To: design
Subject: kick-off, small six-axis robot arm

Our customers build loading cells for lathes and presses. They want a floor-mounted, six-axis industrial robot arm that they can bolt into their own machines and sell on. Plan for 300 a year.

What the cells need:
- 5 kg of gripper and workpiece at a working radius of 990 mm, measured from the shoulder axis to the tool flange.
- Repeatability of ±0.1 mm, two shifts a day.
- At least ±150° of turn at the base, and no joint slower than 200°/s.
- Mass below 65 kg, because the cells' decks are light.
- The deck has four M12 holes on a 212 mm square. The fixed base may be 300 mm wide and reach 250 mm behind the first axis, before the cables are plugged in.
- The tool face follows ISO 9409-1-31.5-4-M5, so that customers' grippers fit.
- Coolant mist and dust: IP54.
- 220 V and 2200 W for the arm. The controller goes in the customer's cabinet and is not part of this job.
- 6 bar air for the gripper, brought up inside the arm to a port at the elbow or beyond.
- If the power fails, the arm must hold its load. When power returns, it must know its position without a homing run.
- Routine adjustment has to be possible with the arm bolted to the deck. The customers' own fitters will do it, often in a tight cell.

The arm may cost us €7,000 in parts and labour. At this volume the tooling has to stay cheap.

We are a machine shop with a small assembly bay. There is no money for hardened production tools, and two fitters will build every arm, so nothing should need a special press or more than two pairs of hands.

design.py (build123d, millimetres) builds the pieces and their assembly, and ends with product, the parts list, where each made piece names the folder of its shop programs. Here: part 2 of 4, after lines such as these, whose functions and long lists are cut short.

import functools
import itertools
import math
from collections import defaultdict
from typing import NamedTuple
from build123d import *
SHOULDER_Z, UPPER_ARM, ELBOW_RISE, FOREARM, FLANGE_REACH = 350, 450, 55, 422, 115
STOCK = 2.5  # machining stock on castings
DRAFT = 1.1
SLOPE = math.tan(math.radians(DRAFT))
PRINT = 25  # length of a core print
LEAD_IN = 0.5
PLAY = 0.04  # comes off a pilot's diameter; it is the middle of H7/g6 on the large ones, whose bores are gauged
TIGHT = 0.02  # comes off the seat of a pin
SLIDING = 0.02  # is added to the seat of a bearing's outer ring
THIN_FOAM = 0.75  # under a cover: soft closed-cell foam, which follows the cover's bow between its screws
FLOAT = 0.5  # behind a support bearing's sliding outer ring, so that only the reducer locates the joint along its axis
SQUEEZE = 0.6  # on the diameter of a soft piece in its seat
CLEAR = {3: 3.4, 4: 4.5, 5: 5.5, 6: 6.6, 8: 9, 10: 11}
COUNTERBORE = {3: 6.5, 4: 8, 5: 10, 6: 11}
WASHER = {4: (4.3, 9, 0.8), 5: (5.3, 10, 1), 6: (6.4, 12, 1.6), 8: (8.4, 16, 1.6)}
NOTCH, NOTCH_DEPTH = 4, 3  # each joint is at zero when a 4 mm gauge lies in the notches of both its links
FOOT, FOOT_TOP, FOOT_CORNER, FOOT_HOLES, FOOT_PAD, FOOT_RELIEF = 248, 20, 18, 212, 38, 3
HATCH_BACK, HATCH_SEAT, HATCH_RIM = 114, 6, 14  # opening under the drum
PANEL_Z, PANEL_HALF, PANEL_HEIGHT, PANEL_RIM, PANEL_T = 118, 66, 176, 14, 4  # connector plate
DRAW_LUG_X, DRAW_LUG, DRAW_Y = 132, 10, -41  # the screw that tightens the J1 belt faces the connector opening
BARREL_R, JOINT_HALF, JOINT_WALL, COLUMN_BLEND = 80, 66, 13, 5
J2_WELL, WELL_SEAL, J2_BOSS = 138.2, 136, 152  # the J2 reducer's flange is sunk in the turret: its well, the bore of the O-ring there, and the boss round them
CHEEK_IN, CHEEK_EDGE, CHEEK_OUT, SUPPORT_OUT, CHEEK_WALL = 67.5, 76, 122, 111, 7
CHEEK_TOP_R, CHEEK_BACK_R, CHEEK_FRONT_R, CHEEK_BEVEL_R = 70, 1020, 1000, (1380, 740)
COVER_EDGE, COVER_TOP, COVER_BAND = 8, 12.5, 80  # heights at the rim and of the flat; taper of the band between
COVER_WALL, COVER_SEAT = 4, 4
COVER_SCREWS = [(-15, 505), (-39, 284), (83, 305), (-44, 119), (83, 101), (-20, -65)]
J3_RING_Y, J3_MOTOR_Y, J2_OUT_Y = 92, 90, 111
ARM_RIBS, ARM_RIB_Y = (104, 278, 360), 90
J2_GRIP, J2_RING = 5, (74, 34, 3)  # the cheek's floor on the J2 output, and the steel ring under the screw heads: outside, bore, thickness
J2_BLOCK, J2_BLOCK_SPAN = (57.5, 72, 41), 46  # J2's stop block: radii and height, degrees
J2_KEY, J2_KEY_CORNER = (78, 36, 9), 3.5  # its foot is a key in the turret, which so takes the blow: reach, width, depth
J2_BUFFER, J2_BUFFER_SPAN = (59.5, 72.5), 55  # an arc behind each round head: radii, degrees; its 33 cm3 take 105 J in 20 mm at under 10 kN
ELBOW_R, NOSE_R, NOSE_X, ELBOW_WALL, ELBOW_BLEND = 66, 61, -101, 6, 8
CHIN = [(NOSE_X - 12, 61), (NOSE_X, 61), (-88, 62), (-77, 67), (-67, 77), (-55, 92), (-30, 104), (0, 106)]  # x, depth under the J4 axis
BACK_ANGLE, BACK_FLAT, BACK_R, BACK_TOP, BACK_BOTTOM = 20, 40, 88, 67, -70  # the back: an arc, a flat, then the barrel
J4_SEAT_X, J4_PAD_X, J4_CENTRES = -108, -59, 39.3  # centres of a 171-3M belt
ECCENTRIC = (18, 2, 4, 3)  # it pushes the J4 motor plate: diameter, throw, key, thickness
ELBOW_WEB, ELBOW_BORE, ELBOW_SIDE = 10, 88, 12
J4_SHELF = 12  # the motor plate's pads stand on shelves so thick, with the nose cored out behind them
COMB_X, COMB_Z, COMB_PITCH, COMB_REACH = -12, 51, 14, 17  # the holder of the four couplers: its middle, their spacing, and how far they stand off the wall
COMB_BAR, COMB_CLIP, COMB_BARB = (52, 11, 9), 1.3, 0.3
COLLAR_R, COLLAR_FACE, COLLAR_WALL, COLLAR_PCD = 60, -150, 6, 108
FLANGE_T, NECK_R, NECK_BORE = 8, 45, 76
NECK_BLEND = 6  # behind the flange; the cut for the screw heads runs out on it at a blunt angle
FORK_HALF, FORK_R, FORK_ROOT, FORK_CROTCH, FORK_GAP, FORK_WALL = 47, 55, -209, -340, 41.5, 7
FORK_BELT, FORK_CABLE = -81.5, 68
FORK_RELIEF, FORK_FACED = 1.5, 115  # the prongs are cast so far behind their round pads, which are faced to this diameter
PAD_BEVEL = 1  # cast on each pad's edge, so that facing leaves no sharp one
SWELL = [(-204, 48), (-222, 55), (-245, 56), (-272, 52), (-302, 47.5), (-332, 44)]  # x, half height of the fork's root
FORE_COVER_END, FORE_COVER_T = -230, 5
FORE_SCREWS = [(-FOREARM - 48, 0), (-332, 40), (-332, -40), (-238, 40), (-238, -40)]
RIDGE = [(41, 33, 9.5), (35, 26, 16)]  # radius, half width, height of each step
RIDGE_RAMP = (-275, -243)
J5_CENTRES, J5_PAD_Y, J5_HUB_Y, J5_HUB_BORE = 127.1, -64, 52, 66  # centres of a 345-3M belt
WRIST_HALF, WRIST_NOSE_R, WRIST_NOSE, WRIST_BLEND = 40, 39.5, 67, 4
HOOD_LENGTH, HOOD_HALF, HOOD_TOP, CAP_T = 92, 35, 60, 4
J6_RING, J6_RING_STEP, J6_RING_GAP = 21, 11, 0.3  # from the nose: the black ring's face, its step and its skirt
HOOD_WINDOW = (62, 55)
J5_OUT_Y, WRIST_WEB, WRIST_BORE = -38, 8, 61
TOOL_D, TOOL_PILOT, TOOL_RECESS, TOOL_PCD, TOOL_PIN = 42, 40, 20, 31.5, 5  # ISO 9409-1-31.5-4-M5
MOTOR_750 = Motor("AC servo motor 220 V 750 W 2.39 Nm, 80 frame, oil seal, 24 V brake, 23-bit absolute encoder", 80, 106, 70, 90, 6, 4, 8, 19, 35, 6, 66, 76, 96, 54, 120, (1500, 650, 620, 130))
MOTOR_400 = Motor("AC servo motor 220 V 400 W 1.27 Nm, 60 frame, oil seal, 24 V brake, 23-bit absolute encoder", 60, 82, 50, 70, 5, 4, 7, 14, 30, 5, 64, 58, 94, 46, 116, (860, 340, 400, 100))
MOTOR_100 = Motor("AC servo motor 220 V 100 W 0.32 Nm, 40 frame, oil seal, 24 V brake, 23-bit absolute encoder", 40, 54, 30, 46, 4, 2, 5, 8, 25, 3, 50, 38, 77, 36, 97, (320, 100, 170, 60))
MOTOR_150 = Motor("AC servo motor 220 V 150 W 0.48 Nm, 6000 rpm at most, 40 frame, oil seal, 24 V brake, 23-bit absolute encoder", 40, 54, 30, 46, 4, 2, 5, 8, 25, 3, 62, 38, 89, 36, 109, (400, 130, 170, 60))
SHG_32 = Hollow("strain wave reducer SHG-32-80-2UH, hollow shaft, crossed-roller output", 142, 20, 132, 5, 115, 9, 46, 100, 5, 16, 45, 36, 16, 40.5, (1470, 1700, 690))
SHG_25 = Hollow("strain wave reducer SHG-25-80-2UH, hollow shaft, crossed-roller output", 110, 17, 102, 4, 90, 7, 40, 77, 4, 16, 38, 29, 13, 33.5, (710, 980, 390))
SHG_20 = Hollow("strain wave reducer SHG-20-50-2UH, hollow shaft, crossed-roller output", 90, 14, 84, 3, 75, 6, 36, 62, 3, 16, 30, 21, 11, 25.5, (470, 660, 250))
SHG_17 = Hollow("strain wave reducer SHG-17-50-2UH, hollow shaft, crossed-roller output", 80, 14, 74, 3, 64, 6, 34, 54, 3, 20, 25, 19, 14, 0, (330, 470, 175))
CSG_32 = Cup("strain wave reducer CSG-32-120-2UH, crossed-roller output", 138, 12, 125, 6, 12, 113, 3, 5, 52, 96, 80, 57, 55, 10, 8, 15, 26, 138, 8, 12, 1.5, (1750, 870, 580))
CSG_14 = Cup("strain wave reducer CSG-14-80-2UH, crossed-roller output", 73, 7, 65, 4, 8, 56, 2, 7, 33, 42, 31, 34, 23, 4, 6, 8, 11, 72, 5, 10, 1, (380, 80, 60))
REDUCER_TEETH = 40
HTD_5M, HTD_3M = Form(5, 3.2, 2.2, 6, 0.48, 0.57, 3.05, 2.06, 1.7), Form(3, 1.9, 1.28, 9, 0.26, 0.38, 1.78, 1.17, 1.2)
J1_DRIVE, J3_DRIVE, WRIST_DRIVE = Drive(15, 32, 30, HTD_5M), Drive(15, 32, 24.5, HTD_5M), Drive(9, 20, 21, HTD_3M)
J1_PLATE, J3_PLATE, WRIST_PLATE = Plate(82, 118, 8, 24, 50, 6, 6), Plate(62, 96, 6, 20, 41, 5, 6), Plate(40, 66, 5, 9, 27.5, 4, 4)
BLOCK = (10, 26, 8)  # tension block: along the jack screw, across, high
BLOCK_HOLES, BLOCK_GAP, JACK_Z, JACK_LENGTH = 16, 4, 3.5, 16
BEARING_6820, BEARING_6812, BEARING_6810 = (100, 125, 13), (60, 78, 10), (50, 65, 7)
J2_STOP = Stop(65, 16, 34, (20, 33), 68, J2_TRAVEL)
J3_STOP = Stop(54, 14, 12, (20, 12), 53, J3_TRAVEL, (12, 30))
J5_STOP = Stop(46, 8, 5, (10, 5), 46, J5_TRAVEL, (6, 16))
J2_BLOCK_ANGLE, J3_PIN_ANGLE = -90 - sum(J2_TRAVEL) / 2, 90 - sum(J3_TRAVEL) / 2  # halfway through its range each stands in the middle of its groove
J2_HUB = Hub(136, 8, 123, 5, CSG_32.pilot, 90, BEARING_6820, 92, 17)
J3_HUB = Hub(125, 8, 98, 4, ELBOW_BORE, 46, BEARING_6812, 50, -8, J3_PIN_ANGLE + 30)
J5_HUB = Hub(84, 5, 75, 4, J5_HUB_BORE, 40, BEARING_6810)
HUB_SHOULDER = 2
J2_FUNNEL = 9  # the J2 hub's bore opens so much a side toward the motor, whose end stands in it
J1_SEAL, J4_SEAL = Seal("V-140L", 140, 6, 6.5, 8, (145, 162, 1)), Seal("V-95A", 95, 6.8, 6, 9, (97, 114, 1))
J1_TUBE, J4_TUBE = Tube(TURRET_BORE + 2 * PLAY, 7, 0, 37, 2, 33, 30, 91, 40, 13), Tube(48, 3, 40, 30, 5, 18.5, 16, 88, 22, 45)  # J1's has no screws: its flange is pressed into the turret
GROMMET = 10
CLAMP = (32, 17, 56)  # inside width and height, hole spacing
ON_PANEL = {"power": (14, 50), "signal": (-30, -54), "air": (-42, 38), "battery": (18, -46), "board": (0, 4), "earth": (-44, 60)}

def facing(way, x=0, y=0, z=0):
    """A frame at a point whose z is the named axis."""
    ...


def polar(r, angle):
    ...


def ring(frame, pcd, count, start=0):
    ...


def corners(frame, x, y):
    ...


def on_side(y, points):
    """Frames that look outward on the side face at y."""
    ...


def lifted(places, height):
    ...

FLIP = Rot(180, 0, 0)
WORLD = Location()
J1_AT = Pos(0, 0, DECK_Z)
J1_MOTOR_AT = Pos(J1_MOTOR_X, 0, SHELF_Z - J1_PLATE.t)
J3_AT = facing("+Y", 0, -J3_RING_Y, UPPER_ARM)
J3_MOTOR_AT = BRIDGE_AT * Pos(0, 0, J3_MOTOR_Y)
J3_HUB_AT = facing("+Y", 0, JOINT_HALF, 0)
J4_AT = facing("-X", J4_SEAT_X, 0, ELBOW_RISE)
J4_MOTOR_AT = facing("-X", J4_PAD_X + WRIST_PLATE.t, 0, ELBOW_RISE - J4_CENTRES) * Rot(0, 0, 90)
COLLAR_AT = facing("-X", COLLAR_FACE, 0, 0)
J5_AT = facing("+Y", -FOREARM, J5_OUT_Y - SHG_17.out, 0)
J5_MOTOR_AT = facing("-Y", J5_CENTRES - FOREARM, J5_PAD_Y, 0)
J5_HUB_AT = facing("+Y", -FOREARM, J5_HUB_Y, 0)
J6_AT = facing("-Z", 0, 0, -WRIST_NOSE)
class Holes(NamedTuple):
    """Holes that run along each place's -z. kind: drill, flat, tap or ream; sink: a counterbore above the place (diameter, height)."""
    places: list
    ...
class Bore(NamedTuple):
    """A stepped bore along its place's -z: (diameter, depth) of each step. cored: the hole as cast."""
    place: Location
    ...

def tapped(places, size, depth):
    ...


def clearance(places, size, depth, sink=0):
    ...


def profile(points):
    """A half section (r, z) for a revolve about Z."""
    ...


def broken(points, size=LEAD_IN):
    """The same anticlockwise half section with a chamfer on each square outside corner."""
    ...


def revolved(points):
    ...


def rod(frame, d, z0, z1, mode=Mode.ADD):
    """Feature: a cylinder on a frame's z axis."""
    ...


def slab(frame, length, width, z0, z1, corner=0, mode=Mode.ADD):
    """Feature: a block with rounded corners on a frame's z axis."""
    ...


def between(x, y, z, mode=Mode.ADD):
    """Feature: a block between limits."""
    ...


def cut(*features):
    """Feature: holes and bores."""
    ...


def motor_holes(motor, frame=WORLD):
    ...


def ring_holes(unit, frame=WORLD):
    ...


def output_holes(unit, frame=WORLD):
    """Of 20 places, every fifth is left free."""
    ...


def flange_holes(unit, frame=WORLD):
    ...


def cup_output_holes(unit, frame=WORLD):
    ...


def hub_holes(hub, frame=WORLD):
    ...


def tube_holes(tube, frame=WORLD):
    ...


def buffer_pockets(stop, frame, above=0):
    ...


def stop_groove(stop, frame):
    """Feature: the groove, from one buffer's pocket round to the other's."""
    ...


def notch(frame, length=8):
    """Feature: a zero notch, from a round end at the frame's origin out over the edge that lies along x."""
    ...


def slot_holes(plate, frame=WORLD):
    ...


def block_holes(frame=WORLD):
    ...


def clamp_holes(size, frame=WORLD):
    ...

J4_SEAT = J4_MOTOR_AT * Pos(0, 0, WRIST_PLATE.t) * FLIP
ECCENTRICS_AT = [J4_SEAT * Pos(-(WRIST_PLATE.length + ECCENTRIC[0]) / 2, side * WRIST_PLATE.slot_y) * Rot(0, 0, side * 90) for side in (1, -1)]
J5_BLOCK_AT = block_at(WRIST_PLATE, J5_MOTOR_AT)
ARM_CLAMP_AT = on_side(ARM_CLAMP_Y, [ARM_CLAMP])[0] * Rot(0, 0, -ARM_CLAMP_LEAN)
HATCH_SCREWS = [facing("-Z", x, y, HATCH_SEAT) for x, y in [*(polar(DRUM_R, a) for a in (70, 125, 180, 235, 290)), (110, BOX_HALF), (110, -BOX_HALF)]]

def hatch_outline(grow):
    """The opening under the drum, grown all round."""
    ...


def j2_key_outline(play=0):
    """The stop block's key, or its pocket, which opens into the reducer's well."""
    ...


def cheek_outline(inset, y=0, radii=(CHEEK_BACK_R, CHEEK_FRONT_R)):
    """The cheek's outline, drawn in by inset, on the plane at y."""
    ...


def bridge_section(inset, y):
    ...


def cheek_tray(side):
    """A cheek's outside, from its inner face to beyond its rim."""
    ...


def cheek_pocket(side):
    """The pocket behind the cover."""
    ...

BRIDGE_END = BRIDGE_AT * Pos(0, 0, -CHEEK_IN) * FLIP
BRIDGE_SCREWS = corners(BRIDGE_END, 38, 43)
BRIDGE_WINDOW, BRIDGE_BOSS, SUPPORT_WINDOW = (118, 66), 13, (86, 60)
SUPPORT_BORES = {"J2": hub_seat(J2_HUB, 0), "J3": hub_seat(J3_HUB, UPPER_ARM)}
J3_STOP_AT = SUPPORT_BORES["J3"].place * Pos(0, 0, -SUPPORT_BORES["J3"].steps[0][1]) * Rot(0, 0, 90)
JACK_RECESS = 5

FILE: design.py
# The cheek has no dowels: it centres itself on its two bearings before the bridge screws are tightened.
SUPPORT_HOLES = {
    "bridge": Holes(lifted(BRIDGE_SCREWS, BRIDGE_BOSS), CLEAR[8], BRIDGE_BOSS + 1, sink=(WASHER[8][1] + 2, 4)),
    "jacks": tapped(corners(BRIDGE_END * Pos(0, 0, JACK_RECESS) * FLIP, 19, 46), 6, BRIDGE_BOSS),  # it is screwed down through them while it is milled; later M6 screws in them part it from the bridge's sealant
    "cover": tapped(on_side(SUPPORT_OUT, COVER_SCREWS), 4, 10),
    "clamp": tapped(clamp_holes(CLAMP, ARM_CLAMP_AT), 4, 9),
    "buffers": buffer_pockets(J3_STOP, J3_STOP_AT),
}


@functools.cache
def support_cheek_skin():
    """Only the bearing rings and the bridge's seat have stock on the inner face."""
    with BuildPart() as skin:
        add(cheek_tray(1))
        for z, end in ((0, BARREL_R), (UPPER_ARM, CHEEK_TOP_R)):
            with Locations(facing("-Y", 0, CHEEK_IN - STOCK / 2 + 0.25, z)):
                Cone(end - 1.5, end - 2, STOCK + 0.5)
        extrude(bridge_section(0, CHEEK_IN + 0.5), STOCK + 0.5, dir=(0, -1, 0), taper=10)
        with Locations(SUPPORT_HOLES["jacks"].places):
            Cone(6, 7, JACK_RECESS + STOCK + 0.5, align=(Align.CENTER, Align.CENTER, Align.MIN), mode=Mode.SUBTRACT)
    return skin.part


@functools.cache
def support_cheek_room():
    with BuildPart() as room:
        add(cheek_pocket(1))
        for (z, end, thickness), bore in zip(((0, BARREL_R, 15), (UPPER_ARM, CHEEK_TOP_R, 24)), SUPPORT_BORES.values()):
            rod(facing("+Y", 0, 0, z), 2 * end + 3, 0, CHEEK_IN + thickness, Mode.SUBTRACT)
            rod(facing("+Y", 0, 0, z), bore.steps[1][0] + 14, 0, CHEEK_IN + bore.steps[2][1] - 1, Mode.SUBTRACT)
            rod(facing("+Y", 0, 0, z), bore.cored, CHEEK_IN - PRINT, CHEEK_OUT)
        for side in (1, -1):
            slab(BRIDGE_END * Pos(0, side * 44), 100, 22, 0, BRIDGE_BOSS + 1.5, 10, Mode.SUBTRACT)
        for z in ARM_RIBS:  # across the tray, well under the loops
            between((-BARREL_R, 2 * BARREL_R), (0, ARM_RIB_Y), (z - 2.5, z + 2.5), Mode.SUBTRACT)
        slab(ARM_CLAMP_AT, CLAMP[2], 6, -30, STOCK, mode=Mode.SUBTRACT)
        for hole in clamp_holes(CLAMP, ARM_CLAMP_AT):
            rod(hole, 11, -30, STOCK, Mode.SUBTRACT)
        slab(BRIDGE_END, *SUPPORT_WINDOW, -PRINT, 20, 22)
    return room.part


def make_support_cheek():
    with BuildPart() as cheek:
        add(support_cheek_skin())
        between((-FOOT, FOOT), (CHEEK_IN, SUPPORT_OUT), (-FOOT, 3 * FOOT), Mode.INTERSECT)
        add(support_cheek_room(), mode=Mode.SUBTRACT)
        slab(ARM_CLAMP_AT, CLAMP[2] + 14, 14, 0, 5, mode=Mode.SUBTRACT)
        stop_groove(J3_STOP, J3_STOP_AT)
        cut(*SUPPORT_BORES.values(), *SUPPORT_HOLES.values())
    return cheek.part


def arm_cover_holes(side):
    return {"screws": clearance(on_side(side * COVER_SEAT, COVER_SCREWS), 4, COVER_SEAT, COVER_TOP - COVER_SEAT),
            "marks": Holes(on_side(side * COVER_TOP, [(0, 0), (0, UPPER_ARM)]), 4, 1.5)}


def crowned(side, inset, edge, top):
    """The cover's dome, with stock on its rim, which is faced to y = 0."""
    with BuildPart() as dome:
        extrude(cheek_outline(inset, -side * STOCK), edge + STOCK, dir=(0, side, 0), taper=2)
        extrude(dome.faces().sort_by(Axis.Y)[-1 if side > 0 else 0], top - edge, taper=COVER_BAND)
        for height, radius in ((top, 60), (edge, 5 - inset / 3)):
            fillet([e for e in dome.edges() if abs(e.bounding_box().center().Y - side * height) < 0.01 and e.bounding_box().size.Y < 0.01], radius)
    return dome.part


@functools.cache
def arm_cover_skin(side):
    return crowned(side, 0, COVER_EDGE, COVER_TOP)


@functools.cache
def arm_cover_room(side):
    with BuildPart() as room:
        add(crowned(side, COVER_WALL + 0.5, COVER_EDGE - 3.5, COVER_TOP - COVER_WALL))
        for x, z in COVER_SCREWS:
            with Locations(facing("+Y" if side < 0 else "-Y", x, side * 4, z)):
                Cone(9.5, 8, 14, mode=Mode.SUBTRACT)
        extrude(room.faces().sort_by(Axis.Y)[0 if side > 0 else -1], PRINT)
    return room.part


def make_arm_cover(side):
    with BuildPart() as cover:
        add(arm_cover_skin(side))
        add(arm_cover_room(side), mode=Mode.SUBTRACT)
        between((-FOOT, FOOT), (0, -side * 10), (-FOOT, 3 * FOOT), Mode.SUBTRACT)
        cut(*arm_cover_holes(side).values())
    return cover.part


def make_belt_cover():
    return make_arm_cover(-1)


def make_cable_cover():
    return make_arm_cover(1)


# ================================================================ elbow
BACK_CENTRE = Vector(polar(ELBOW_R - BACK_R, BACK_ANGLE)) + Vector(polar(BACK_FLAT, BACK_ANGLE + 90))


def on_back(angle, y=0, along=0):
    """A frame on the elbow's back where its normal stands at angle; along moves it up the flat."""
    x, z = BACK_CENTRE.X * (angle > BACK_ANGLE), BACK_CENTRE.Y * (angle > BACK_ANGLE)
    return Pos(x, y, z) * Rot(0, 90 - angle, 0) * Pos(-along, 0, BACK_R if angle > BACK_ANGLE else ELBOW_R)


BACK_FIXINGS, AIR_OUT = [(59, 0, 0), (BACK_ANGLE, 48, 18), (BACK_ANGLE, -48, 18), (-55, 32, 0), (-55, -32, 0)], (BACK_ANGLE, -28, 26)
BACK_SCREWS, AIR_OUT_AT = [on_back(*row) for row in BACK_FIXINGS], on_back(*AIR_OUT)
J3_OUT_AT = Pos(0, 0, -UPPER_ARM) * J3_AT
J3_OUT_Y = J3_RING_Y - SHG_25.out
J3_PIN_AT = Pos(*polar(J3_STOP.radius, J3_PIN_ANGLE))  # the stop pin also dowels the hub to the elbow
ELBOW_ZEROS = {"J3": facing("-Y", ELBOW_R - NOTCH / 2, -JOINT_HALF, 0), "J4": facing("-X", NOSE_X, 0, ELBOW_RISE - NOSE_R + NOTCH / 2) * Rot(0, 0, 90)}
J4_PADS = [J4_SEAT * Pos(-10, side * WRIST_PLATE.slot_y) for side in (1, -1)]
COMB_AT = Pos(COMB_X, JOINT_HALF - ELBOW_SIDE, COMB_Z)
NUT = (7, 3.2)  # ISO 4032 M4: across the flats, high
COMB_SCREWS = clearance([facing("+Y", side * COMB_PITCH) for side in (1, -1)], 4, COMB_BAR[1] - NUT[1])
COMB_NUTS = lifted(COMB_SCREWS.places, -COMB_BAR[1])
ELBOW_BORES = {
    "J3": Bore(facing("-Y", 0, -JOINT_HALF, 0), [(SHG_25.pilot, JOINT_HALF - J3_OUT_Y)], 56),
    "hub": Bore(J3_HUB_AT, [(ELBOW_BORE, 13)], ELBOW_BORE - 2 * STOCK),
    "web": Bore(J3_OUT_AT * Pos(0, 0, SHG_25.out + ELBOW_WEB + STOCK + 0.2), [(ELBOW_BORE - 1, STOCK + 0.2)], 56),
    "J4": Bore(J4_AT, [(SHG_20.pilot, 15)], SHG_20.pilot - 2 * STOCK),
}
ELBOW_HOLES = {
    "J3": clearance([place * FLIP for place in output_holes(SHG_25, J3_OUT_AT)], 4, ELBOW_WEB + STOCK),
    "hub": tapped(hub_holes(J3_HUB, J3_HUB_AT), 4, 14),
    "pin": Holes([J3_HUB_AT * J3_PIN_AT], J3_STOP.pin[0] - TIGHT, 14, "ream"),
    "holder": clearance(lifted([COMB_AT * place for place in COMB_SCREWS.places], ELBOW_SIDE - 5), 4, ELBOW_SIDE - 4, 5),  # their heads lie under the hub
    "J4": tapped(ring_holes(SHG_20, J4_AT), 3, 8),
    "motor": tapped(slot_holes(WRIST_PLATE, J4_SEAT) + ECCENTRICS_AT, 4, 8),
    "cover": tapped(BACK_SCREWS[:3], 4, 10),
    "cover foot": tapped(BACK_SCREWS[3:], 4, 12),
}


def nose_section(x, depth):
    """Round above the J4 axis; below it, drawn down into the barrel."""
    r = NOSE_R + (-NOSE_X - abs(x)) * SLOPE
    with BuildSketch(Plane.YZ.offset(x)) as section:
        with BuildLine():
            CenterArc((0, ELBOW_RISE), r, 0, 180)
            Spline([(r * math.cos(math.radians(a)), ELBOW_RISE + (depth + r - NOSE_R) * math.sin(math.radians(a))) for a in range(180, 361, 15)], tangents=[(0, -1), (0, 1)])
        make_face()
    return section.sketch


def back_profile(inset):
    """All that lies in front of the elbow's back."""
    with BuildSketch(Plane.XZ) as side:
        with BuildLine():
            arc = CenterArc(BACK_CENTRE, BACK_R - inset, BACK_ANGLE, 60)
            foot = polar(ELBOW_R - inset - 0.05, BACK_ANGLE)
            Polyline(arc @ 1, arc @ 1 + (arc % 1) * 120, (-140, -40), (0, -60 + inset), (45 - inset, -30), foot, arc @ 0)
        make_face()
    return side.sketch


@functools.cache
def elbow_skin():
    with BuildPart() as skin:
        loft([nose_section(*row) for row in CHIN])
        loft([nose_section(*CHIN[-1]), nose_section(ELBOW_R + 5, CHIN[-1][1] - 10)], ruled=True)
        extrude(back_profile(0), ELBOW_R + 5, both=True, mode=Mode.INTERSECT)
        rod(facing("+Y"), 2 * ELBOW_R, -JOINT_HALF - 10, JOINT_HALF + 10)
        fillet([e for e in skin.edges(Select.NEW) if e.center().X < 0], ELBOW_BLEND)
        # The lip that shields the cover's upper edge.
        top = ELBOW_RISE + NOSE_R
        with BuildSketch(Plane.YZ):
            with Locations((0, top)):
                RectangleRounded(20, 12, 4)
        with BuildSketch(Plane.YZ.offset(-24)):
            with Locations((0, top - 3)):
                RectangleRounded(16, 10, 3)
        loft()
    return skin.part


@functools.cache
def elbow_room():
    web = J3_OUT_Y - ELBOW_WEB - STOCK
    with BuildPart() as room:
        rod(J4_AT, 2 * (NOSE_R - ELBOW_WALL), -180, -14)
        fillet(room.edges().filter_by(GeomType.CIRCLE), 5)
        extrude(back_profile(8), ELBOW_R, both=True, mode=Mode.INTERSECT)
        rod(facing("+Y"), 2 * (ELBOW_R - ELBOW_WALL), -web - 6, JOINT_HALF - ELBOW_SIDE)
        rod(facing("+Y"), 2 * ELBOW_R - 30, -JOINT_HALF, -web - STOCK - 1, Mode.SUBTRACT)
        slab(facing("+X", 0, 0, 30), 85, 108, 15, ELBOW_R + PRINT, 17)
        rod(facing("+Y"), ELBOW_BORE - 2, -JOINT_HALF, -web, Mode.SUBTRACT)  # stock on the whole face under the J3 output screws
        rod(facing("+Y"), 2 * ELBOW_R - 8, JOINT_HALF - ELBOW_SIDE, JOINT_HALF, Mode.SUBTRACT)
        for side, pad in zip((1, -1), J4_PADS):  # pads for the motor plate and its eccentrics
            slab(J4_SEAT * Pos(-10.5, side * 41), 51, 38, -J4_SHELF, -2, 4, Mode.SUBTRACT)
            slab(pad, 49, 9, -3, STOCK, 4.4, Mode.SUBTRACT)
        for place in BACK_SCREWS[3:]:
            rod(place, 12, -9, -2, Mode.SUBTRACT)
        rod(J4_AT, ELBOW_BORES["J4"].cored, -20, PRINT)
        rod(facing("+Y"), ELBOW_BORES["hub"].cored, 0, JOINT_HALF + PRINT)
        rod(facing("-Y"), ELBOW_BORES["J3"].cored, 0, JOINT_HALF)
        rod(facing("-Y"), SHG_25.pilot - 2 * STOCK, J3_OUT_Y + STOCK, JOINT_HALF + PRINT)
    return room.part


def make_elbow():
    with BuildPart() as elbow:
        add(elbow_skin())
        between((NOSE_X, FOOT), (-JOINT_HALF, JOINT_HALF), (-FOOT, FOOT), Mode.INTERSECT)
        add(revolved(broken([(0, J4_SEAT_X - NOSE_X - 2), (J4_SEAL.shaft / 2, J4_SEAT_X - NOSE_X - 2), (J4_SEAL.shaft / 2, 0), (0, 0)])).moved(J4_AT))
        add(elbow_room(), mode=Mode.SUBTRACT)
        for pad in J4_PADS:
            slab(pad, 50, 10, 0, 5, 4.9, Mode.SUBTRACT)
        cut(*ELBOW_BORES.values(), *ELBOW_HOLES.values())
        for zero in ELBOW_ZEROS.values():
            notch(zero)
    return elbow.part


# ================================================================ forearm
J5_RING_Y = J5_OUT_Y - SHG_17.out + SHG_17.ring
FORK_FLOOR = -60  # of the belt's pocket
COLLAR_SCREWS = ring(COLLAR_AT, COLLAR_PCD, 12, 0)
J5_PIN_AT = J5_HUB_AT * Pos(J5_STOP.radius, 0)
FORE_ZERO = facing("-Z", -FOREARM, -FORK_GAP - NOTCH / 2, -FORK_R) * Rot(0, 0, -90)
FORE_BORES = {
    "neck": Bore(COLLAR_AT * FLIP, [(NECK_BORE, 11)], NECK_BORE - 2 * STOCK),
    "J5": Bore(facing("-Y", -FOREARM, FORK_FLOOR - 2, 0), [(SHG_17.d, J5_RING_Y - FORK_FLOOR + 2), (SHG_17.pilot + 1, -FORK_FLOOR + 2 - FORK_GAP + STOCK + 1)], SHG_17.pilot + 1 - 2 * STOCK),
    "hub": Bore(J5_HUB_AT * Pos(0, 0, STOCK + 0.2), [(J5_HUB.d + 1, STOCK + 0.2), (J5_HUB_BORE, J5_HUB_Y - FORK_GAP + 2 * STOCK + 1.2)], J5_HUB_BORE - 2 * STOCK),
}
FORE_HOLES = {
    "collar": clearance([place * FLIP for place in COLLAR_SCREWS], 5, FLANGE_T + STOCK),
    "J5": tapped([place * Pos(0, 0, SHG_17.ring) * FLIP for place in ring_holes(SHG_17, J5_AT)], 3, 8),
    "motor": tapped(slot_holes(WRIST_PLATE, J5_MOTOR_AT), 4, 13),
    "block": tapped(block_holes(J5_BLOCK_AT), 4, 10),
    "belt cover": tapped(on_side(FORK_BELT, FORE_SCREWS), 4, 9),
    "hub": tapped(hub_holes(J5_HUB, J5_HUB_AT), 4, 12),
    "pin": Holes([J5_PIN_AT], J5_STOP.pin[0] - TIGHT, J5_HUB_Y - FORK_GAP + 2, "ream", (J5_STOP.pin[0] + 8, STOCK + 1)),
    "cable cover": tapped(on_side(FORK_CABLE, FORE_SCREWS), 4, 9),
}


def keyhole(radius, half, end, corner, blend=20):
    """A round end about J5 with a straight run toward the elbow."""
    with BuildSketch() as shape:
        with Locations((-FOREARM, 0)):
            Circle(radius)
        with Locations(((end - FOREARM) / 2, 0)):
            Rectangle(end + FOREARM, 2 * half)
        fillet([v for v in shape.vertices() if v.X < -FOREARM + radius and abs(v.Y) > 1], blend)
        fillet(shape.vertices().group_by(Axis.X)[-1], corner)
    return shape.sketch


def fork_opening(end):
    """What the fork's rim and its screw bosses enclose."""
    with BuildSketch() as opening:
        add(keyhole(FORK_R - FORK_WALL, FORK_HALF - FORK_WALL, end, 3, 27))
        with Locations(FORE_SCREWS):
            Circle(5.4, mode=Mode.SUBTRACT)
    return opening.sketch


def root_section(x, half, wall=0):
    """Across the fork's root, which swells above and below the covers."""
    with BuildSketch(Plane.YZ.offset(x)) as section:
        with Locations(((FORK_BELT + FORK_CABLE) / 2 + wall, 0)):
            RectangleRounded(FORK_CABLE - FORK_BELT - 3 - 6 * wall, 2 * (half - wall), 34 - wall)
    return section.sketch

@functools.cache
def forearm_skin():
    rear = COLLAR_FACE - FLANGE_T - STOCK
    with BuildPart() as skin:
        extrude(Plane.XZ * keyhole(FORK_R, FORK_HALF, FORK_ROOT + 5, 3), 100, both=True)
        loft([root_section(x, half) for x, half in SWELL])
        with BuildSketch() as plan:
            with Locations(((FORK_ROOT - 500) / 2, (FORK_BELT + FORK_CABLE) / 2)):
                Rectangle(FORK_ROOT + 500, FORK_CABLE - FORK_BELT + 2 * STOCK + 1)
            fillet(plan.vertices().group_by(Axis.X)[-1], 22)
            with Locations((FORK_CROTCH - 100, 0)):
                RectangleRounded(200, 2 * (FORK_GAP + FORK_RELIEF), 12, mode=Mode.SUBTRACT)
        extrude(amount=FORK_R + 5, both=True, taper=DRAFT, mode=Mode.INTERSECT)
        with BuildPart():  # the pads that the wrist runs between, with their stock and draft
            edge, bevel = FORK_R - 0.2, FORK_GAP + PAD_BEVEL
            with Locations(facing("+Y", -FOREARM), facing("-Y", -FOREARM)):
                add(revolved([(0, FORK_GAP - 4), (edge - 4 - PAD_BEVEL, FORK_GAP - 4), (edge, bevel), (edge, FORK_GAP + 4), (0, FORK_GAP + 4)]))
            with BuildSketch(Plane.YZ.offset(-FOREARM)):
                waist = FORK_GAP - STOCK - 0.5
                Polygon((-waist, 0), (waist, 0), (waist + FORK_R * SLOPE, FORK_R), (-waist - FORK_R * SLOPE, FORK_R), align=None)
                mirror(about=Plane.XZ)
            extrude(amount=FORK_R, both=True, mode=Mode.SUBTRACT)
        # Flange and neck, round about J4.
        with BuildSketch():
            with BuildLine():
                neck = FilletPolyline((COLLAR_FACE + 10, 0), (COLLAR_FACE + 10, COLLAR_R), (rear, COLLAR_R), (rear - 1, NECK_R), (FORK_ROOT + 17, NECK_R), radius=[0, 0, NECK_BLEND])
                flare = TangentArc(neck @ 1, (FORK_ROOT - 2, NECK_R + 8), tangent=(-1, 0))
                Polyline(flare @ 1, (FORK_ROOT - 2, 0), neck @ 0)
            make_face()
        revolve(axis=Axis.X)
    return skin.part


@functools.cache
def forearm_room():
    inside, root = FORK_HALF - FORK_WALL, FORK_ROOT - 9
    with BuildPart() as room:
        extrude(Plane.XZ.offset(-FORK_FLOOR) * fork_opening(FORE_COVER_END - 6), FORK_FLOOR - FORK_BELT + PRINT)
        extrude(Plane.XZ.offset(-FORK_GAP - FORK_WALL - 1) * fork_opening(FORE_COVER_END - 6), FORK_GAP + FORK_WALL - FORK_CABLE - PRINT)
        with BuildPart() as box:
            between((FORK_CROTCH + FORK_WALL, root), (FORK_FLOOR + FORK_WALL, FORK_GAP + FORK_WALL + 6), (0.3 - inside, inside - 0.3))
            fillet(box.edges(), 6)
        with BuildPart() as hollow:  # behind the belt cover's end
            between((FORE_COVER_END - 14, root - 1), (FORK_BELT + FORK_WALL, FORK_FLOOR + 20), (8 - inside, inside - 8))
            fillet(hollow.edges(), 8)
        with BuildSketch():
            Polygon((COLLAR_FACE + PRINT, 0), (COLLAR_FACE + PRINT, FORE_BORES["neck"].cored / 2), (COLLAR_FACE - 10, FORE_BORES["neck"].cored / 2), (COLLAR_FACE - 10.5, NECK_R - 6.5),
                    (root - 8, NECK_R - 6.5), (root - 8, 0), align=None)
        revolve(axis=Axis.X)
        loft([root_section(x, half, FORK_WALL) for x, half in SWELL[1:-1]])
        slab(facing("-Y", FORK_CROTCH - 19, 0, 0), 22, 2 * inside - 4, FORK_GAP + FORK_WALL + 1, 1 - FORK_FLOOR, 5)
        slab(J5_MOTOR_AT * Pos(4, 0), 54, 43, -20, 0, 3)
        for side in (1, -1):
            slab(J5_MOTOR_AT * Pos(0, side * WRIST_PLATE.slot_y), 30, 11, -6, STOCK, 5, Mode.SUBTRACT)
        slab(J5_BLOCK_AT, 12, 26, -14, STOCK, 4, Mode.SUBTRACT)
        rod(FORE_BORES["J5"].place, SHG_17.d + 12, -4, 0, Mode.SUBTRACT)
        rod(J5_HUB_AT, J5_HUB.d, -6, STOCK, Mode.SUBTRACT)
        rod(J5_PIN_AT, J5_STOP.pin[0] + 7, -6, STOCK - 0.5, Mode.SUBTRACT)
        rod(facing("-Y", -FOREARM), FORE_BORES["J5"].cored, 0, -FORK_BELT)
        rod(facing("+Y", -FOREARM), FORE_BORES["hub"].cored, -1, FORK_CABLE)
    return room.part


def make_forearm():
    with BuildPart() as forearm:
        add(forearm_skin())
        between((-500, COLLAR_FACE), (FORK_BELT, FORK_CABLE), (-FOOT, FOOT), Mode.INTERSECT)
        add(forearm_room(), mode=Mode.SUBTRACT)
        add(revolved([(NECK_R + 2.5, FLANGE_T), (COLLAR_R + 1, FLANGE_T), (COLLAR_R + 1, FLANGE_T + 6), (NECK_R + 2.5, FLANGE_T + 6)]).moved(COLLAR_AT), mode=Mode.SUBTRACT)
        rod(facing("+Y", -FOREARM), FORK_FACED, -FORK_GAP, FORK_GAP, Mode.SUBTRACT)
        slab(J5_MOTOR_AT * Pos(-10, 0), 54, 67, 0, 5, mode=Mode.SUBTRACT)
        cut(*FORE_BORES.values(), *FORE_HOLES.values())
        notch(FORE_ZERO)
    return forearm.part


FORE_COVER_HOLES = clearance([Pos(x, z, COVER_SEAT) for x, z in FORE_SCREWS], 4, COVER_SEAT, 6)


@functools.cache
def forearm_cover_skin():
    """With stock on its rim, which is faced to z = 0."""
    with BuildPart() as ridge:
        for (radius, half, top), taper in zip(RIDGE, (30, 36)):
            foot = FORE_COVER_T - 0.5 if top < RIDGE[-1][2] else RIDGE[0][2] - 0.5
            with BuildPart() as step:
                extrude(Pos(0, 0, foot) * keyhole(radius, half, FORE_COVER_END + 20, 12, 10), top - foot, taper=taper)
                fillet(step.faces().sort_by(Axis.Z)[-1].edges(), 4)
        with BuildSketch(Plane.XZ):
            Polygon((RIDGE_RAMP[0], RIDGE[-1][2] + 0.2), (RIDGE_RAMP[1] + 3, FORE_COVER_T - 1), (0, FORE_COVER_T - 1), (0, 30), (RIDGE_RAMP[0], 30), align=None)
        extrude(amount=FORK_R, both=True, mode=Mode.SUBTRACT)
    with BuildPart() as cover:
        extrude(Pos(0, 0, -STOCK) * keyhole(FORK_R, FORK_HALF, FORE_COVER_END, 8), FORE_COVER_T + STOCK, taper=2)
        fillet(cover.faces().sort_by(Axis.Z)[-1].edges(), 1.5)
        add(ridge.part)
    return cover.part


@functools.cache
def forearm_cover_room():
    mouth = Pos(0, 0, -STOCK) * keyhole(34.5, 27.5, RIDGE_RAMP[0] + 8, 12, 10)
    with BuildPart() as room:
        extrude(mouth, RIDGE[-1][2] - COVER_WALL + STOCK, taper=28)
        extrude(mouth, -PRINT)
    return room.part


def make_forearm_cover():
    with BuildPart() as cover:
        add(forearm_cover_skin())
        add(forearm_cover_room(), mode=Mode.SUBTRACT)
        between((-500, 0), (-FOOT, FOOT), (-10, 0), Mode.SUBTRACT)
        cut(FORE_COVER_HOLES)
    return cover.part


# ================================================================ wrist
J5_OUT_AT = Pos(FOREARM, 0, 0) * J5_AT
CAP_SCREWS = corners(Pos(0, 0, HOOD_TOP), HOOD_LENGTH / 2 - 7, HOOD_HALF - 8)
J5_STOP_AT = facing("+Y", 0, WRIST_HALF, 0) * Rot(0, 0, 90)
WRIST_ZEROS = {"J5": facing("-Y", FORK_R - NOTCH / 2, -WRIST_HALF, 0), "J6": facing("-Z", WRIST_NOSE_R - NOTCH / 2, 0, -WRIST_NOSE)}
WRIST_BORES = {
    "J5": Bore(facing("-Y", 0, -WRIST_HALF, 0), [(SHG_17.pilot, WRIST_HALF + J5_OUT_Y)], 36),
    "bearing": Bore(facing("+Y", 0, WRIST_HALF, 0), [(BEARING_6810[1] + SLIDING, BEARING_6810[2] + FLOAT), (WRIST_BORE, WRIST_HALF - J5_OUT_Y - WRIST_WEB)], 36),
    "J6": Bore(facing("-Z", 0, 0, -WRIST_NOSE), [(CSG_14.adapter_d + 0.5, CSG_14.adapter), (CSG_14.pilot, 32)], CSG_14.pilot - 2 * STOCK),
}
WRIST_HOLES = {
    "J5": clearance([place * FLIP for place in output_holes(SHG_17, J5_OUT_AT)], 3, WRIST_WEB + STOCK),
    "J6": tapped(flange_holes(CSG_14, J6_AT * Pos(0, 0, -CSG_14.adapter)), 4, 11),
    "cap": tapped(CAP_SCREWS, 3, 8),
    "buffers": buffer_pockets(J5_STOP, J5_STOP_AT),
}


@functools.cache
def wrist_skin():
    with BuildPart() as skin:
        rod(facing("+Y"), 2 * FORK_R, -WRIST_HALF - 10, WRIST_HALF + 10)
        rod(WORLD, 2 * WRIST_NOSE_R, -WRIST_NOSE - 10, 0)
        fillet(skin.edges(Select.NEW), WRIST_BLEND)
        with BuildSketch() as hood:
            end, half = HOOD_LENGTH / 2, HOOD_HALF - HOOD_LENGTH / 2 * SLOPE
            Polygon((0, -HOOD_HALF), (end, -half), (end, half), (0, HOOD_HALF), (-end, half), (-end, -half), align=None)
            fillet([v for v in hood.vertices() if abs(v.X) > 1], 7)
        extrude(amount=HOOD_TOP + 10)
        fillet([e for e in skin.edges(Select.NEW) if e.center().Z > 1], WRIST_BLEND)
    return skin.part


@functools.cache
def wrist_room():
    web = J5_OUT_Y + WRIST_WEB + STOCK
    with BuildPart() as room:
        rod(facing("+Y"), 2 * FORK_R - 13, web - STOCK - 1, WRIST_HALF - 10)
        slab(WORLD, HOOD_LENGTH - 13, 2 * HOOD_HALF - 13, 0, HOOD_TOP - 11, 4)
        rod(facing("+Y"), WRIST_BORE - 1, -WRIST_HALF, web, Mode.SUBTRACT)
        slab(WORLD, *HOOD_WINDOW, 31, HOOD_TOP + PRINT, 6)
        rod(WORLD, WRIST_BORES["J6"].cored, -WRIST_NOSE - PRINT, 0)
        rod(facing("+Y"), WRIST_BORE - 2 * STOCK, 0, WRIST_HALF + PRINT)
        rod(facing("-Y"), WRIST_BORES["J5"].cored, 0, WRIST_HALF + PRINT)
    return room.part


def make_wrist():
    with BuildPart() as wrist:
        add(wrist_skin())
        between((-FOOT, FOOT), (-WRIST_HALF, WRIST_HALF), (-WRIST_NOSE, HOOD_TOP), Mode.INTERSECT)
        add(wrist_room(), mode=Mode.SUBTRACT)
        stop_groove(J5_STOP, J5_STOP_AT)
        cut(*WRIST_BORES.values(), *WRIST_HOLES.values())
        for zero in WRIST_ZEROS.values():
            notch(zero)
    return wrist.part


# ================================================================ turned pieces
# A section is anticlockwise in (r, z); the lathe's programs follow the same points.
def pilot_radius(seat):
    return (seat - PLAY) / 2


def adapter_section(unit, motor):
    """Holds the motor on the reducer. A step at each mouth takes an O-ring, squeezed by a quarter, so the grease stays between the motor's oil seal and the reducer's. At J2 a third, on its rim, shuts the well."""
    bore, pilot, outside, recess = motor.pilot / 2, pilot_radius(unit.pilot), unit.adapter_d / 2, unit.pilot / 2
    groove, squeezed, floor, back = 1.4 * unit.cord, 0.75 * unit.cord, unit.spigot + 0.2, -unit.motor_face
    rim = [(outside, -groove), (WELL_SEAL / 2, -groove), (WELL_SEAL / 2, 0)] if unit is CSG_32 else [(outside, 0)]
    return broken([(bore, back + squeezed), (bore + groove, back + squeezed), (bore + groove, back), (pilot, back), (pilot, -unit.adapter), (outside, -unit.adapter), *rim,
                   (recess + groove, 0), (recess + groove, -squeezed), (recess, -squeezed), (recess, -floor), (bore, -floor)])


def adapter_holes(unit, motor):
    return [clearance(flange_holes(unit), unit.screw, unit.adapter),
            tapped(motor_holes(motor, Pos(0, 0, -unit.spigot - 0.2)), motor.screw, unit.motor_face - unit.spigot + 2)]


def turned(section, *holes):
    with BuildPart() as piece:
        revolve(profile(section), Axis.Z)
        cut(*holes)
    return piece.part


def make_j2_adapter():
    return turned(adapter_section(CSG_32, MOTOR_750), *adapter_holes(CSG_32, MOTOR_750))


def make_j6_adapter():
    return turned(adapter_section(CSG_14, MOTOR_100), *adapter_holes(CSG_14, MOTOR_100))


J6_RING_SECTION = broken([(CSG_14.pilot / 2 + 0.25, CSG_14.flange), (CSG_14.d / 2 + 0.1, CSG_14.flange), (CSG_14.d / 2 + 0.1, J6_RING_GAP), (WRIST_NOSE_R, J6_RING_GAP), (WRIST_NOSE_R, J6_RING_STEP),
                          (CSG_14.d / 2, J6_RING_STEP), (CSG_14.d / 2, J6_RING), (CSG_14.pilot / 2 + 0.25, J6_RING)])
J6_RING_HOLES = clearance(flange_holes(CSG_14, Pos(0, 0, J6_RING)), CSG_14.screw, J6_RING - CSG_14.flange)


def make_j6_clamp_ring():
    """Covers the J6 reducer's flange and presses it on the adapter; its skirt stays clear of the wrist."""
    return turned(J6_RING_SECTION, J6_RING_HOLES)


CABLE_EDGE, JOURNAL_FIT, HUB_PILOT = 2, 0.01, 4


def hub_section(hub):
    """Pilot, flange, shoulder and k5 journal, with the bore's mouths eased for the cables."""
    bore, pilot, flange, journal = hub.bore / 2, pilot_radius(hub.pilot), hub.d / 2, (hub.bearing[0] + JOURNAL_FIT) / 2
    shoulder = hub.bearing[0] / 2 + 2
    if hub is J5_HUB:
        seat = WRIST_HALF - J5_HUB_Y
        low, high = seat - hub.bearing[2], hub.flange
        outside = [(journal, low), (journal, seat), (shoulder, seat), (shoulder, seat + HUB_SHOULDER), (pilot, seat + HUB_SHOULDER), (pilot, 0), (flange, 0), (flange, high)]
    else:
        seat = hub.flange + HUB_SHOULDER
        low, high = -HUB_PILOT, seat + hub.bearing[2]
        outside = [(pilot, low), (pilot, 0), (flange, 0), (flange, hub.flange), (shoulder, hub.flange), (shoulder, seat), (journal, seat), (journal, high)]
    mouth, edge, entry = hub.seat / 2 or bore, CABLE_EDGE, [(bore, low + CABLE_EDGE), (bore + CABLE_EDGE, low)]
    if hub is J2_HUB:
        edge, entry = LEAD_IN, [(bore, hub.floor - 2), (bore + J2_FUNNEL, low)]
    if hub is J3_HUB:  # a nose carries the grommet into the elbow, away from the bend of the loop
        end = hub.floor - 3
        entry = [(bore, end), (mouth + 4, end), (mouth + 4, low)]
    return broken([*entry, *outside, (mouth + edge, high), (mouth, high - edge), *[(mouth, hub.floor), (bore, hub.floor)] * bool(hub.seat)])


def hub_grip(hub):
    return hub.flange if hub is J5_HUB else hub.flange - hub.screw - 0.2


def hub_screws(hub):
    return clearance(hub_holes(hub, Pos(0, 0, hub_grip(hub))), hub.screw, hub_grip(hub), hub.flange - hub_grip(hub))


J3_HUB_PIN = Holes([J3_PIN_AT * Pos(0, 0, J3_HUB.flange)], J3_STOP.pin[0], J3_HUB.flange + 1, "ream")


def make_j2_hub():
    return turned(hub_section(J2_HUB), hub_screws(J2_HUB))


def make_j3_hub():
    return turned(hub_section(J3_HUB), hub_screws(J3_HUB), J3_HUB_PIN)


def make_side_support():
    return turned(hub_section(J5_HUB), hub_screws(J5_HUB))


COLLAR_LENGTH, COLLAR_SPIGOT = NOSE_X - 1 - COLLAR_FACE, 3
COLLAR_TRACK = NOSE_X - J4_SEAL.fitted - J4_SEAL.ring[2] - COLLAR_FACE  # from the front face to the seat of the seal's ring
COLLAR_SECTION = broken([
    (J4_TUBE.pilot / 2, -COLLAR_WALL), (SHG_20.pilot / 2, -COLLAR_WALL), (SHG_20.pilot / 2, -COLLAR_WALL - 2), (J4_SEAL.ring[0] / 2, -COLLAR_WALL - 2),
    (J4_SEAL.ring[0] / 2, -COLLAR_TRACK), (J4_SEAL.ring[1] / 2, -COLLAR_TRACK), (J4_SEAL.ring[1] / 2, -COLLAR_LENGTH), (COLLAR_R, -COLLAR_LENGTH),
    (COLLAR_R, 0), (pilot_radius(NECK_BORE), 0), (pilot_radius(NECK_BORE), COLLAR_SPIGOT), (NECK_BORE / 2 - 3.5, COLLAR_SPIGOT), (NECK_BORE / 2 - 3.5, 0), (J4_TUBE.pilot / 2, 0)])
COLLAR_HOLES = [clearance(output_holes(SHG_20, Pos(0, 0, -SHG_20.out)), 3, COLLAR_WALL), tapped(ring(WORLD, COLLAR_PCD, 12), 5, 14), tapped(tube_holes(J4_TUBE), 3, COLLAR_WALL + 1)]
COLLAR_ZERO = facing("-Z", 0, COLLAR_R - NOTCH / 2, -COLLAR_LENGTH) * Rot(0, 0, -90)


def make_collar():
    with BuildPart() as collar:
        revolve(profile(COLLAR_SECTION), Axis.Z)
        cut(*COLLAR_HOLES)
        notch(COLLAR_ZERO)
    return collar.part


def tube_section(tube):
    """Fixed to the link that the reducer turns, it keeps the harness off the fast wave generator."""
    bore, outside, pilot, seat, floor = tube.bore / 2, tube.outside / 2, (tube.pilot - 0.1) / 2, tube.seat / 2, tube.head - GROMMET
    head = [(seat + 4, tube.t), (seat + 4, tube.head)] * (tube.head > tube.t)
    return broken([(bore, 0.6 - tube.length), (bore + 0.6, -tube.length), (outside, -tube.length), (outside, -tube.pilot_length), (pilot, -tube.pilot_length), (pilot, 0),
                   (tube.flange / 2, 0), (tube.flange / 2, tube.t), *head, (seat, tube.head), (seat, floor), (bore, floor)])


def tube_screws(tube):
    return clearance(tube_holes(tube, Pos(0, 0, tube.t)), 3, tube.t)


def make_j1_tube():
    return turned(tube_section(J1_TUBE))


def make_j4_sleeve():
    return turned(tube_section(J4_TUBE), tube_screws(J4_TUBE))


# The reducer's six screws and the tool's four would cross, so the flange is in two: a hub on the reducer
FLANGE_HUB_T, TOOL_SPIGOT, TOOL_FIXING, TOOL_DOWEL = 6, 14, 32.5, (3, 8)
TOOL_T = FLANGE_REACH - WRIST_NOSE - CSG_14.out - FLANGE_HUB_T
TOOL_FIXINGS = [Pos(*polar(TOOL_FIXING / 2, half + angle)) for half in (0, 180) for angle in (22.5, 112.5, 157.5)]
TOOL_DOWEL_AT, FLANGE_ZERO = Pos(*polar(TOOL_FIXING / 2, 225)), Pos(TOOL_D / 2, 0, FLANGE_HUB_T)
FLANGE_HUB_SECTION = broken([(0, -3), (pilot_radius(CSG_14.out_bore), -3), (pilot_radius(CSG_14.out_bore), 0), (TOOL_D / 2, 0), (TOOL_D / 2, FLANGE_HUB_T),
                             (TOOL_SPIGOT / 2, FLANGE_HUB_T), (TOOL_SPIGOT / 2, FLANGE_HUB_T - 2.5), (0, FLANGE_HUB_T - 2.5)], 0.3)
FLANGE_HUB_HOLES = [Holes(cup_output_holes(CSG_14, Pos(0, 0, FLANGE_HUB_T - 4.1 - CSG_14.out)), CLEAR[4], 3, sink=(7.5, 4.1)), tapped(lifted(TOOL_FIXINGS, FLANGE_HUB_T), 3, FLANGE_HUB_T + 1),
                    Holes(lifted([TOOL_DOWEL_AT], FLANGE_HUB_T), TOOL_DOWEL[0] - TIGHT, FLANGE_HUB_T + 1, "ream")]
TOOL_SECTION = broken([(0, -2), (pilot_radius(TOOL_SPIGOT), -2), (pilot_radius(TOOL_SPIGOT), 0), ((TOOL_PILOT - 0.02) / 2, 0), ((TOOL_PILOT - 0.02) / 2, TOOL_T),
                       (TOOL_RECESS / 2, TOOL_T), (TOOL_RECESS / 2, TOOL_T - 4), (0, TOOL_T - 4)], 0.3)
TOOL_HOLES = [Holes(lifted(TOOL_FIXINGS, TOOL_T - 3.2), CLEAR[3], TOOL_T - 2, sink=(6, 3.2)), tapped(ring(Pos(0, 0, TOOL_T), TOOL_PCD, 4), 5, TOOL_T + 2),
              Holes(ring(Pos(0, 0, TOOL_T), TOOL_PCD, 1, 45), TOOL_PIN, TOOL_T + 1, "ream"), Holes(lifted([TOOL_DOWEL_AT], TOOL_T), TOOL_DOWEL[0], TOOL_T + 1, "ream")]


def make_flange_hub():
    with BuildPart() as hub:
        revolve(profile(FLANGE_HUB_SECTION), Axis.Z)
        cut(*FLANGE_HUB_HOLES)
        notch(FLANGE_ZERO)
    return hub.part


def make_tool_flange():
    """Its face is ISO 9409-1-31.5-4-M5."""
    return turned(TOOL_SECTION, *TOOL_HOLES)


# ---------------------------------------------------------------- pulleys and belts
PULLEY_LAP, PULLEY_WEB = 3, 4


def tip_radius(drive, teeth):
    return teeth * drive.form.pitch / 2 / math.pi - drive.form.pitch_line


def face_width(drive):
    return drive.width + (2 if drive.form is HTD_5M else 1)


@functools.cache
def toothed(drive, teeth):
    """A pulley's outline, with a groove on x."""
    form, tip = drive.form, tip_radius(drive, teeth)
    with BuildSketch(mode=Mode.PRIVATE) as groove:
        with BuildLine():
            bottom = CenterArc((tip - form.depth + form.groove / 2, 0), form.groove / 2, 90 + form.flare, 180 - 2 * form.flare)
            Polyline(bottom @ 1, bottom @ 1 + (bottom % 1) * form.depth, bottom @ 0 - (bottom % 0) * form.depth, bottom @ 0)
        make_face()
    with BuildSketch(mode=Mode.PRIVATE) as wheel:
        Circle(tip)
        with PolarLocations(0, teeth):
            add(groove.sketch, mode=Mode.SUBTRACT)
        fillet([v for v in wheel.vertices() if abs(Vector(v).length - tip) < 0.01], form.tip)
    return wheel.sketch


def pulley_at(unit, frame):
    return frame * Pos(0, 0, -unit.shaft_end) * FLIP


def belt_middle(unit, drive, reducer_at, motor_at):
    """How far the belt runs from the end of the wave generator."""
    return (pulley_at(unit, reducer_at).inverse() * motor_at * Pos(0, 0, drive.middle)).position.Z


PULLEYS = {joint: (unit, drive, round(belt_middle(unit, drive, reducer_at, motor_at), 2)) for joint, unit, drive, reducer_at, motor_at in (
    ("J1", SHG_32, J1_DRIVE, J1_AT, J1_MOTOR_AT), ("J3", SHG_25, J3_DRIVE, J3_AT, J3_MOTOR_AT),
    ("J4", SHG_20, WRIST_DRIVE, J4_AT, J4_MOTOR_AT), ("J5", SHG_17, WRIST_DRIVE, J5_AT, J5_MOTOR_AT))}


def pulley_section(unit, drive, middle):
    """It laps over the shaft; where screws go into the shaft's end, their heads lie in a recess."""
    tip, low, high = tip_radius(drive, REDUCER_TEETH), middle - face_width(drive) / 2, middle + face_width(drive) / 2
    hub, lap = math.floor(10 * (tip - drive.form.depth - 0.2)) / 10, max(PULLEY_LAP, -low)
    bore, seat, recess = unit.bore / 2 - 0.5, unit.shaft / 2, unit.shaft_pcd / 2 + 3
    outside = [(hub, -lap), (hub, low), (tip, low)] if low > -lap else [(tip, low)]
    inside = [(recess, high), (recess, PULLEY_WEB), (bore, PULLEY_WEB)] if unit.shaft_pcd else [(bore, high)]
    return broken([(bore, 0), (seat, 0), (seat, -lap), *outside, (tip, high), *inside], 0.3)


def shaft_holes(unit, frame=WORLD):
    return ring(frame, unit.shaft_pcd, 6)


def set_screws_at(radius):
    """Two, a quarter turn apart, each in the bottom of a groove."""
    return [Rot(0, 0, angle) * facing("+X", radius, 0, -PULLEY_LAP) for angle in (0, 90)]


def pulley_screws(unit, drive):
    tip = tip_radius(drive, REDUCER_TEETH)
    return clearance(shaft_holes(unit, Pos(0, 0, PULLEY_WEB)), 3, PULLEY_WEB - 0.8) if unit.shaft_pcd else tapped(set_screws_at(tip), 3, tip - unit.shaft / 2 + 1.5)


def make_pulley(joint):
    unit, drive, middle = PULLEYS[joint]
    with BuildPart() as pulley:
        revolve(profile(pulley_section(unit, drive, middle)), Axis.Z)
        extrude(toothed(drive, REDUCER_TEETH), unit.d, both=True, mode=Mode.INTERSECT)
        cut(pulley_screws(unit, drive))
    return pulley.part


def make_j1_pulley():
    return make_pulley("J1")


def make_j3_pulley():
    return make_pulley("J3")


def make_j4_pulley():
    return make_pulley("J4")


def make_j5_pulley():
    return make_pulley("J5")


def key_top(motor):
    return motor.shaft / 2 + 0.4 * motor.key


def motor_pulley_hub(motor, drive):
    """Diameter of the hub, where it starts, and where the first flange starts."""
    flange = drive.middle - face_width(drive) / 2 - 1
    return motor.shaft + (18 if motor.shaft > 8 else 11), flange - 8, flange


def make_motor_pulley(motor, drive):
    tip, (hub, start, low) = tip_radius(drive, drive.motor_teeth), motor_pulley_hub(motor, drive)
    high = low + face_width(drive) + 2
    with BuildPart() as pulley:
        extrude(Pos(0, 0, low + 1) * toothed(drive, drive.motor_teeth), face_width(drive))
        for z in (low, high - 1):
            rod(WORLD, 2 * (tip + drive.form.back + 0.8), z, z + 1)
        rod(WORLD, hub, start, low)
        rod(WORLD, motor.shaft + 0.02, start, high, Mode.SUBTRACT)
        between((0, key_top(motor) + 0.2), (-motor.key / 2, motor.key / 2), (start, high), Mode.SUBTRACT)
        rod(facing("+X", 0, 0, start + 4), 4, 0, hub, Mode.SUBTRACT)
    return pulley.part


def make_belt(drive, centres):
    """In the motor's frame."""
    form, small, large = drive.form, tip_radius(drive, drive.motor_teeth), tip_radius(drive, REDUCER_TEETH)
    lean = math.degrees(math.asin((large - small) / centres))

    def loop(grow):
        with BuildSketch() as shape:
            with BuildLine():
                near = CenterArc((0, 0), small + grow, lean - 90, 180 - 2 * lean)
                far = CenterArc((-centres, 0), large + grow, 90 - lean, 180 + 2 * lean)
                Line(near @ 1, far @ 0)
                Line(far @ 1, near @ 0)
            make_face()
        return shape.sketch

    with BuildPart() as belt:
        with BuildSketch(Plane.XY.offset(drive.middle - drive.width / 2)):
            add(loop(form.back))
            add(loop(0), mode=Mode.SUBTRACT)
            # Its teeth are drawn on the free runs only
            first, last = math.sqrt(2 * small * form.depth) + form.groove, centres - math.sqrt(2 * large * form.depth) - form.groove
            along, inward = Vector(polar(1, 180 - lean)), Vector(polar(form.height - form.tooth / 2, 270 - lean))
            for k in range(int((last - first) / form.pitch) + 1):
                root = Vector(polar(small, 90 - lean)) + along * (first + k * form.pitch)
                for side in (1, -1):
                    SlotCenterPoint(*[(p.X, side * p.Y) for p in (root + inward / 2, root)], form.tooth)
        extrude(amount=drive.width)
    return belt.part


# ================================================================ plates
def plate_blank(plate, motor, bore):
    with BuildSketch() as blank:
        RectangleRounded(plate.length, plate.width, 3)
        Circle(bore / 2, mode=Mode.SUBTRACT)
        with Locations(slot_holes(plate)):
            SlotCenterToCenter(plate.travel, CLEAR[plate.screw], mode=Mode.SUBTRACT)
    return blank.sketch


def plate_screws(plate, motor):
    return tapped(motor_holes(motor, Pos(0, 0, plate.t)), motor.screw, plate.t + 2)


def make_plate(plate, motor, *more):
    with BuildPart() as piece:
        extrude(plate_blank(plate, motor, motor.pilot), plate.t)
        cut(Bore(Pos(0, 0, plate.t), [(motor.pilot, plate.t)], 0), plate_screws(plate, motor), *more)
    return piece.part


J1_DRAW_THREAD = tapped([facing("+X", J1_PLATE.length / 2, DRAW_Y, J1_PLATE.t / 2)], 5, 18)


def make_motor_plate_750_w():
    return make_plate(J1_PLATE, MOTOR_750, J1_DRAW_THREAD)


def make_motor_plate_400_w():
    return make_plate(J3_PLATE, MOTOR_400)


def make_motor_plate_150_w():
    return make_plate(WRIST_PLATE, MOTOR_150)


BLOCK_SCREWS = clearance(block_holes(Pos(0, 0, BLOCK[2])), 4, BLOCK[2])
BLOCK_JACK = tapped([facing("-X", -BLOCK[0] / 2, 0, JACK_Z)], 4, BLOCK[0] + 2)


def make_tension_block():
    with BuildPart() as block:
        slab(WORLD, *BLOCK[:2], 0, BLOCK[2])
        cut(BLOCK_SCREWS, BLOCK_JACK)
    return block.part


def pierced(sketch, points, d):
    """The same flat outline with round holes."""
    with BuildSketch() as blank:
        add(sketch)
        with Locations([(p[0], p[1]) for p in points]):
            Circle(d / 2, mode=Mode.SUBTRACT)
    return blank.sketch


def flat(sketch, thickness):
    with BuildPart() as piece:
        extrude(sketch, thickness)
    return piece.part


def spots(places):
    return [tuple(place.position)[:2] for place in places]


def eccentric_blank():
    """It is turned about its screw by a hexagon key, and then clamped."""
    d, throw, key, _ = ECCENTRIC
    with BuildSketch() as blank:
        with Locations((throw, 0)):
            Circle(d / 2)
        Circle(CLEAR[4] / 2, mode=Mode.SUBTRACT)
        with Locations((d / 2 - 2.2, 0)):
            RegularPolygon(key / 2 + 0.1, 6, major_radius=False, rotation=30, mode=Mode.SUBTRACT)
    return blank.sketch


def make_j4_eccentric():
    return flat(eccentric_blank(), ECCENTRIC[3])


def j2_ring_blank():
    with BuildSketch() as blank:
        Circle(J2_RING[0] / 2)
        Circle(J2_RING[1] / 2, mode=Mode.SUBTRACT)
    return pierced(blank.sketch, spots(cup_output_holes(CSG_32)), CLEAR[CSG_32.out_screw])


def make_j2_clamp_ring():
    """Spreads the load of the output screws' heads over the casting."""
    return flat(j2_ring_blank(), J2_RING[2])


J2_BLOCK_GRIP = J2_BLOCK[2] - 6.2
J2_BLOCK_SCREWS = Holes([Pos(*polar(CSG_32.pcd / 2, k * 180 / CSG_32.screws), J2_BLOCK_GRIP) for k in (-1, 1)], CLEAR[6], J2_BLOCK_GRIP + 1, sink=(COUNTERBORE[6], 6.2))
J2_BLOCK_RELIEF = Holes([facing("-Z", CSG_32.pcd / 2)], COUNTERBORE[6] + 1, 7, "flat")  # over the head of one of the reducer's screws
J2_KEY_PLAY, J2_KEY_HEIGHT = 0.1, J2_KEY[2] - 0.5


def sector(inside, outside, start, end):
    with BuildSketch(mode=Mode.PRIVATE) as shape:
        Polygon((0, 0), polar(2 * outside, start), polar(2 * outside, end), align=None)
        Circle(outside, mode=Mode.INTERSECT)
        Circle(inside, mode=Mode.SUBTRACT)
        fillet(shape.vertices(), 1)
    return shape.sketch


def j2_block_blank():
    return sector(*J2_BLOCK[:2], -J2_BLOCK_SPAN / 2, J2_BLOCK_SPAN / 2)


def j2_key_blank():
    with BuildSketch(mode=Mode.PRIVATE) as blank:
        add(j2_key_outline(J2_KEY_PLAY))
        Circle(J2_WELL / 2 + 0.2, mode=Mode.SUBTRACT)
    return blank.sketch


def make_j2_stop_block():
    with BuildPart() as block:
        extrude(j2_block_blank(), J2_BLOCK[2])
        extrude(j2_key_blank(), -J2_KEY_HEIGHT)
        cut(J2_BLOCK_SCREWS, J2_BLOCK_RELIEF)
    return block.part

def make_j2_buffer():
    """Its round head is pressed into the cheek, and the block strikes the end of its arc; the other one is the same, turned over."""
    d, height = J2_STOP.buffer
    with BuildPart() as buffer:
        with BuildSketch():
            add(sector(*J2_BUFFER, 0, J2_BUFFER_SPAN))
            with Locations((J2_STOP.buffer_radius, 0)):
                Circle((d + SQUEEZE) / 2)
        extrude(amount=height / 2, both=True)
    return buffer.part


def seal_ring_blank(seal):
    with BuildSketch() as blank:
        Circle(seal.ring[1] / 2 - 0.15)
        Circle(seal.ring[0] / 2, mode=Mode.SUBTRACT)
    return blank.sketch


def make_j1_seal_ring():
    return flat(seal_ring_blank(J1_SEAL), J1_SEAL.ring[2])


def make_j4_seal_ring():
    return flat(seal_ring_blank(J4_SEAL), J4_SEAL.ring[2])


HATCH_T = 2


def hatch_blank():
    return pierced(hatch_outline(HATCH_RIM - 0.5), spots(HATCH_SCREWS), CLEAR[4])


def hatch_gasket_blank():
    return hatch_blank() - hatch_outline(0)


def make_bottom_plate():
    return flat(hatch_blank(), HATCH_T)


def make_bottom_gasket():
    return flat(hatch_gasket_blank(), THIN_FOAM)


def on_panel(name, z=PANEL_T):
    return Pos(*ON_PANEL[name], z)
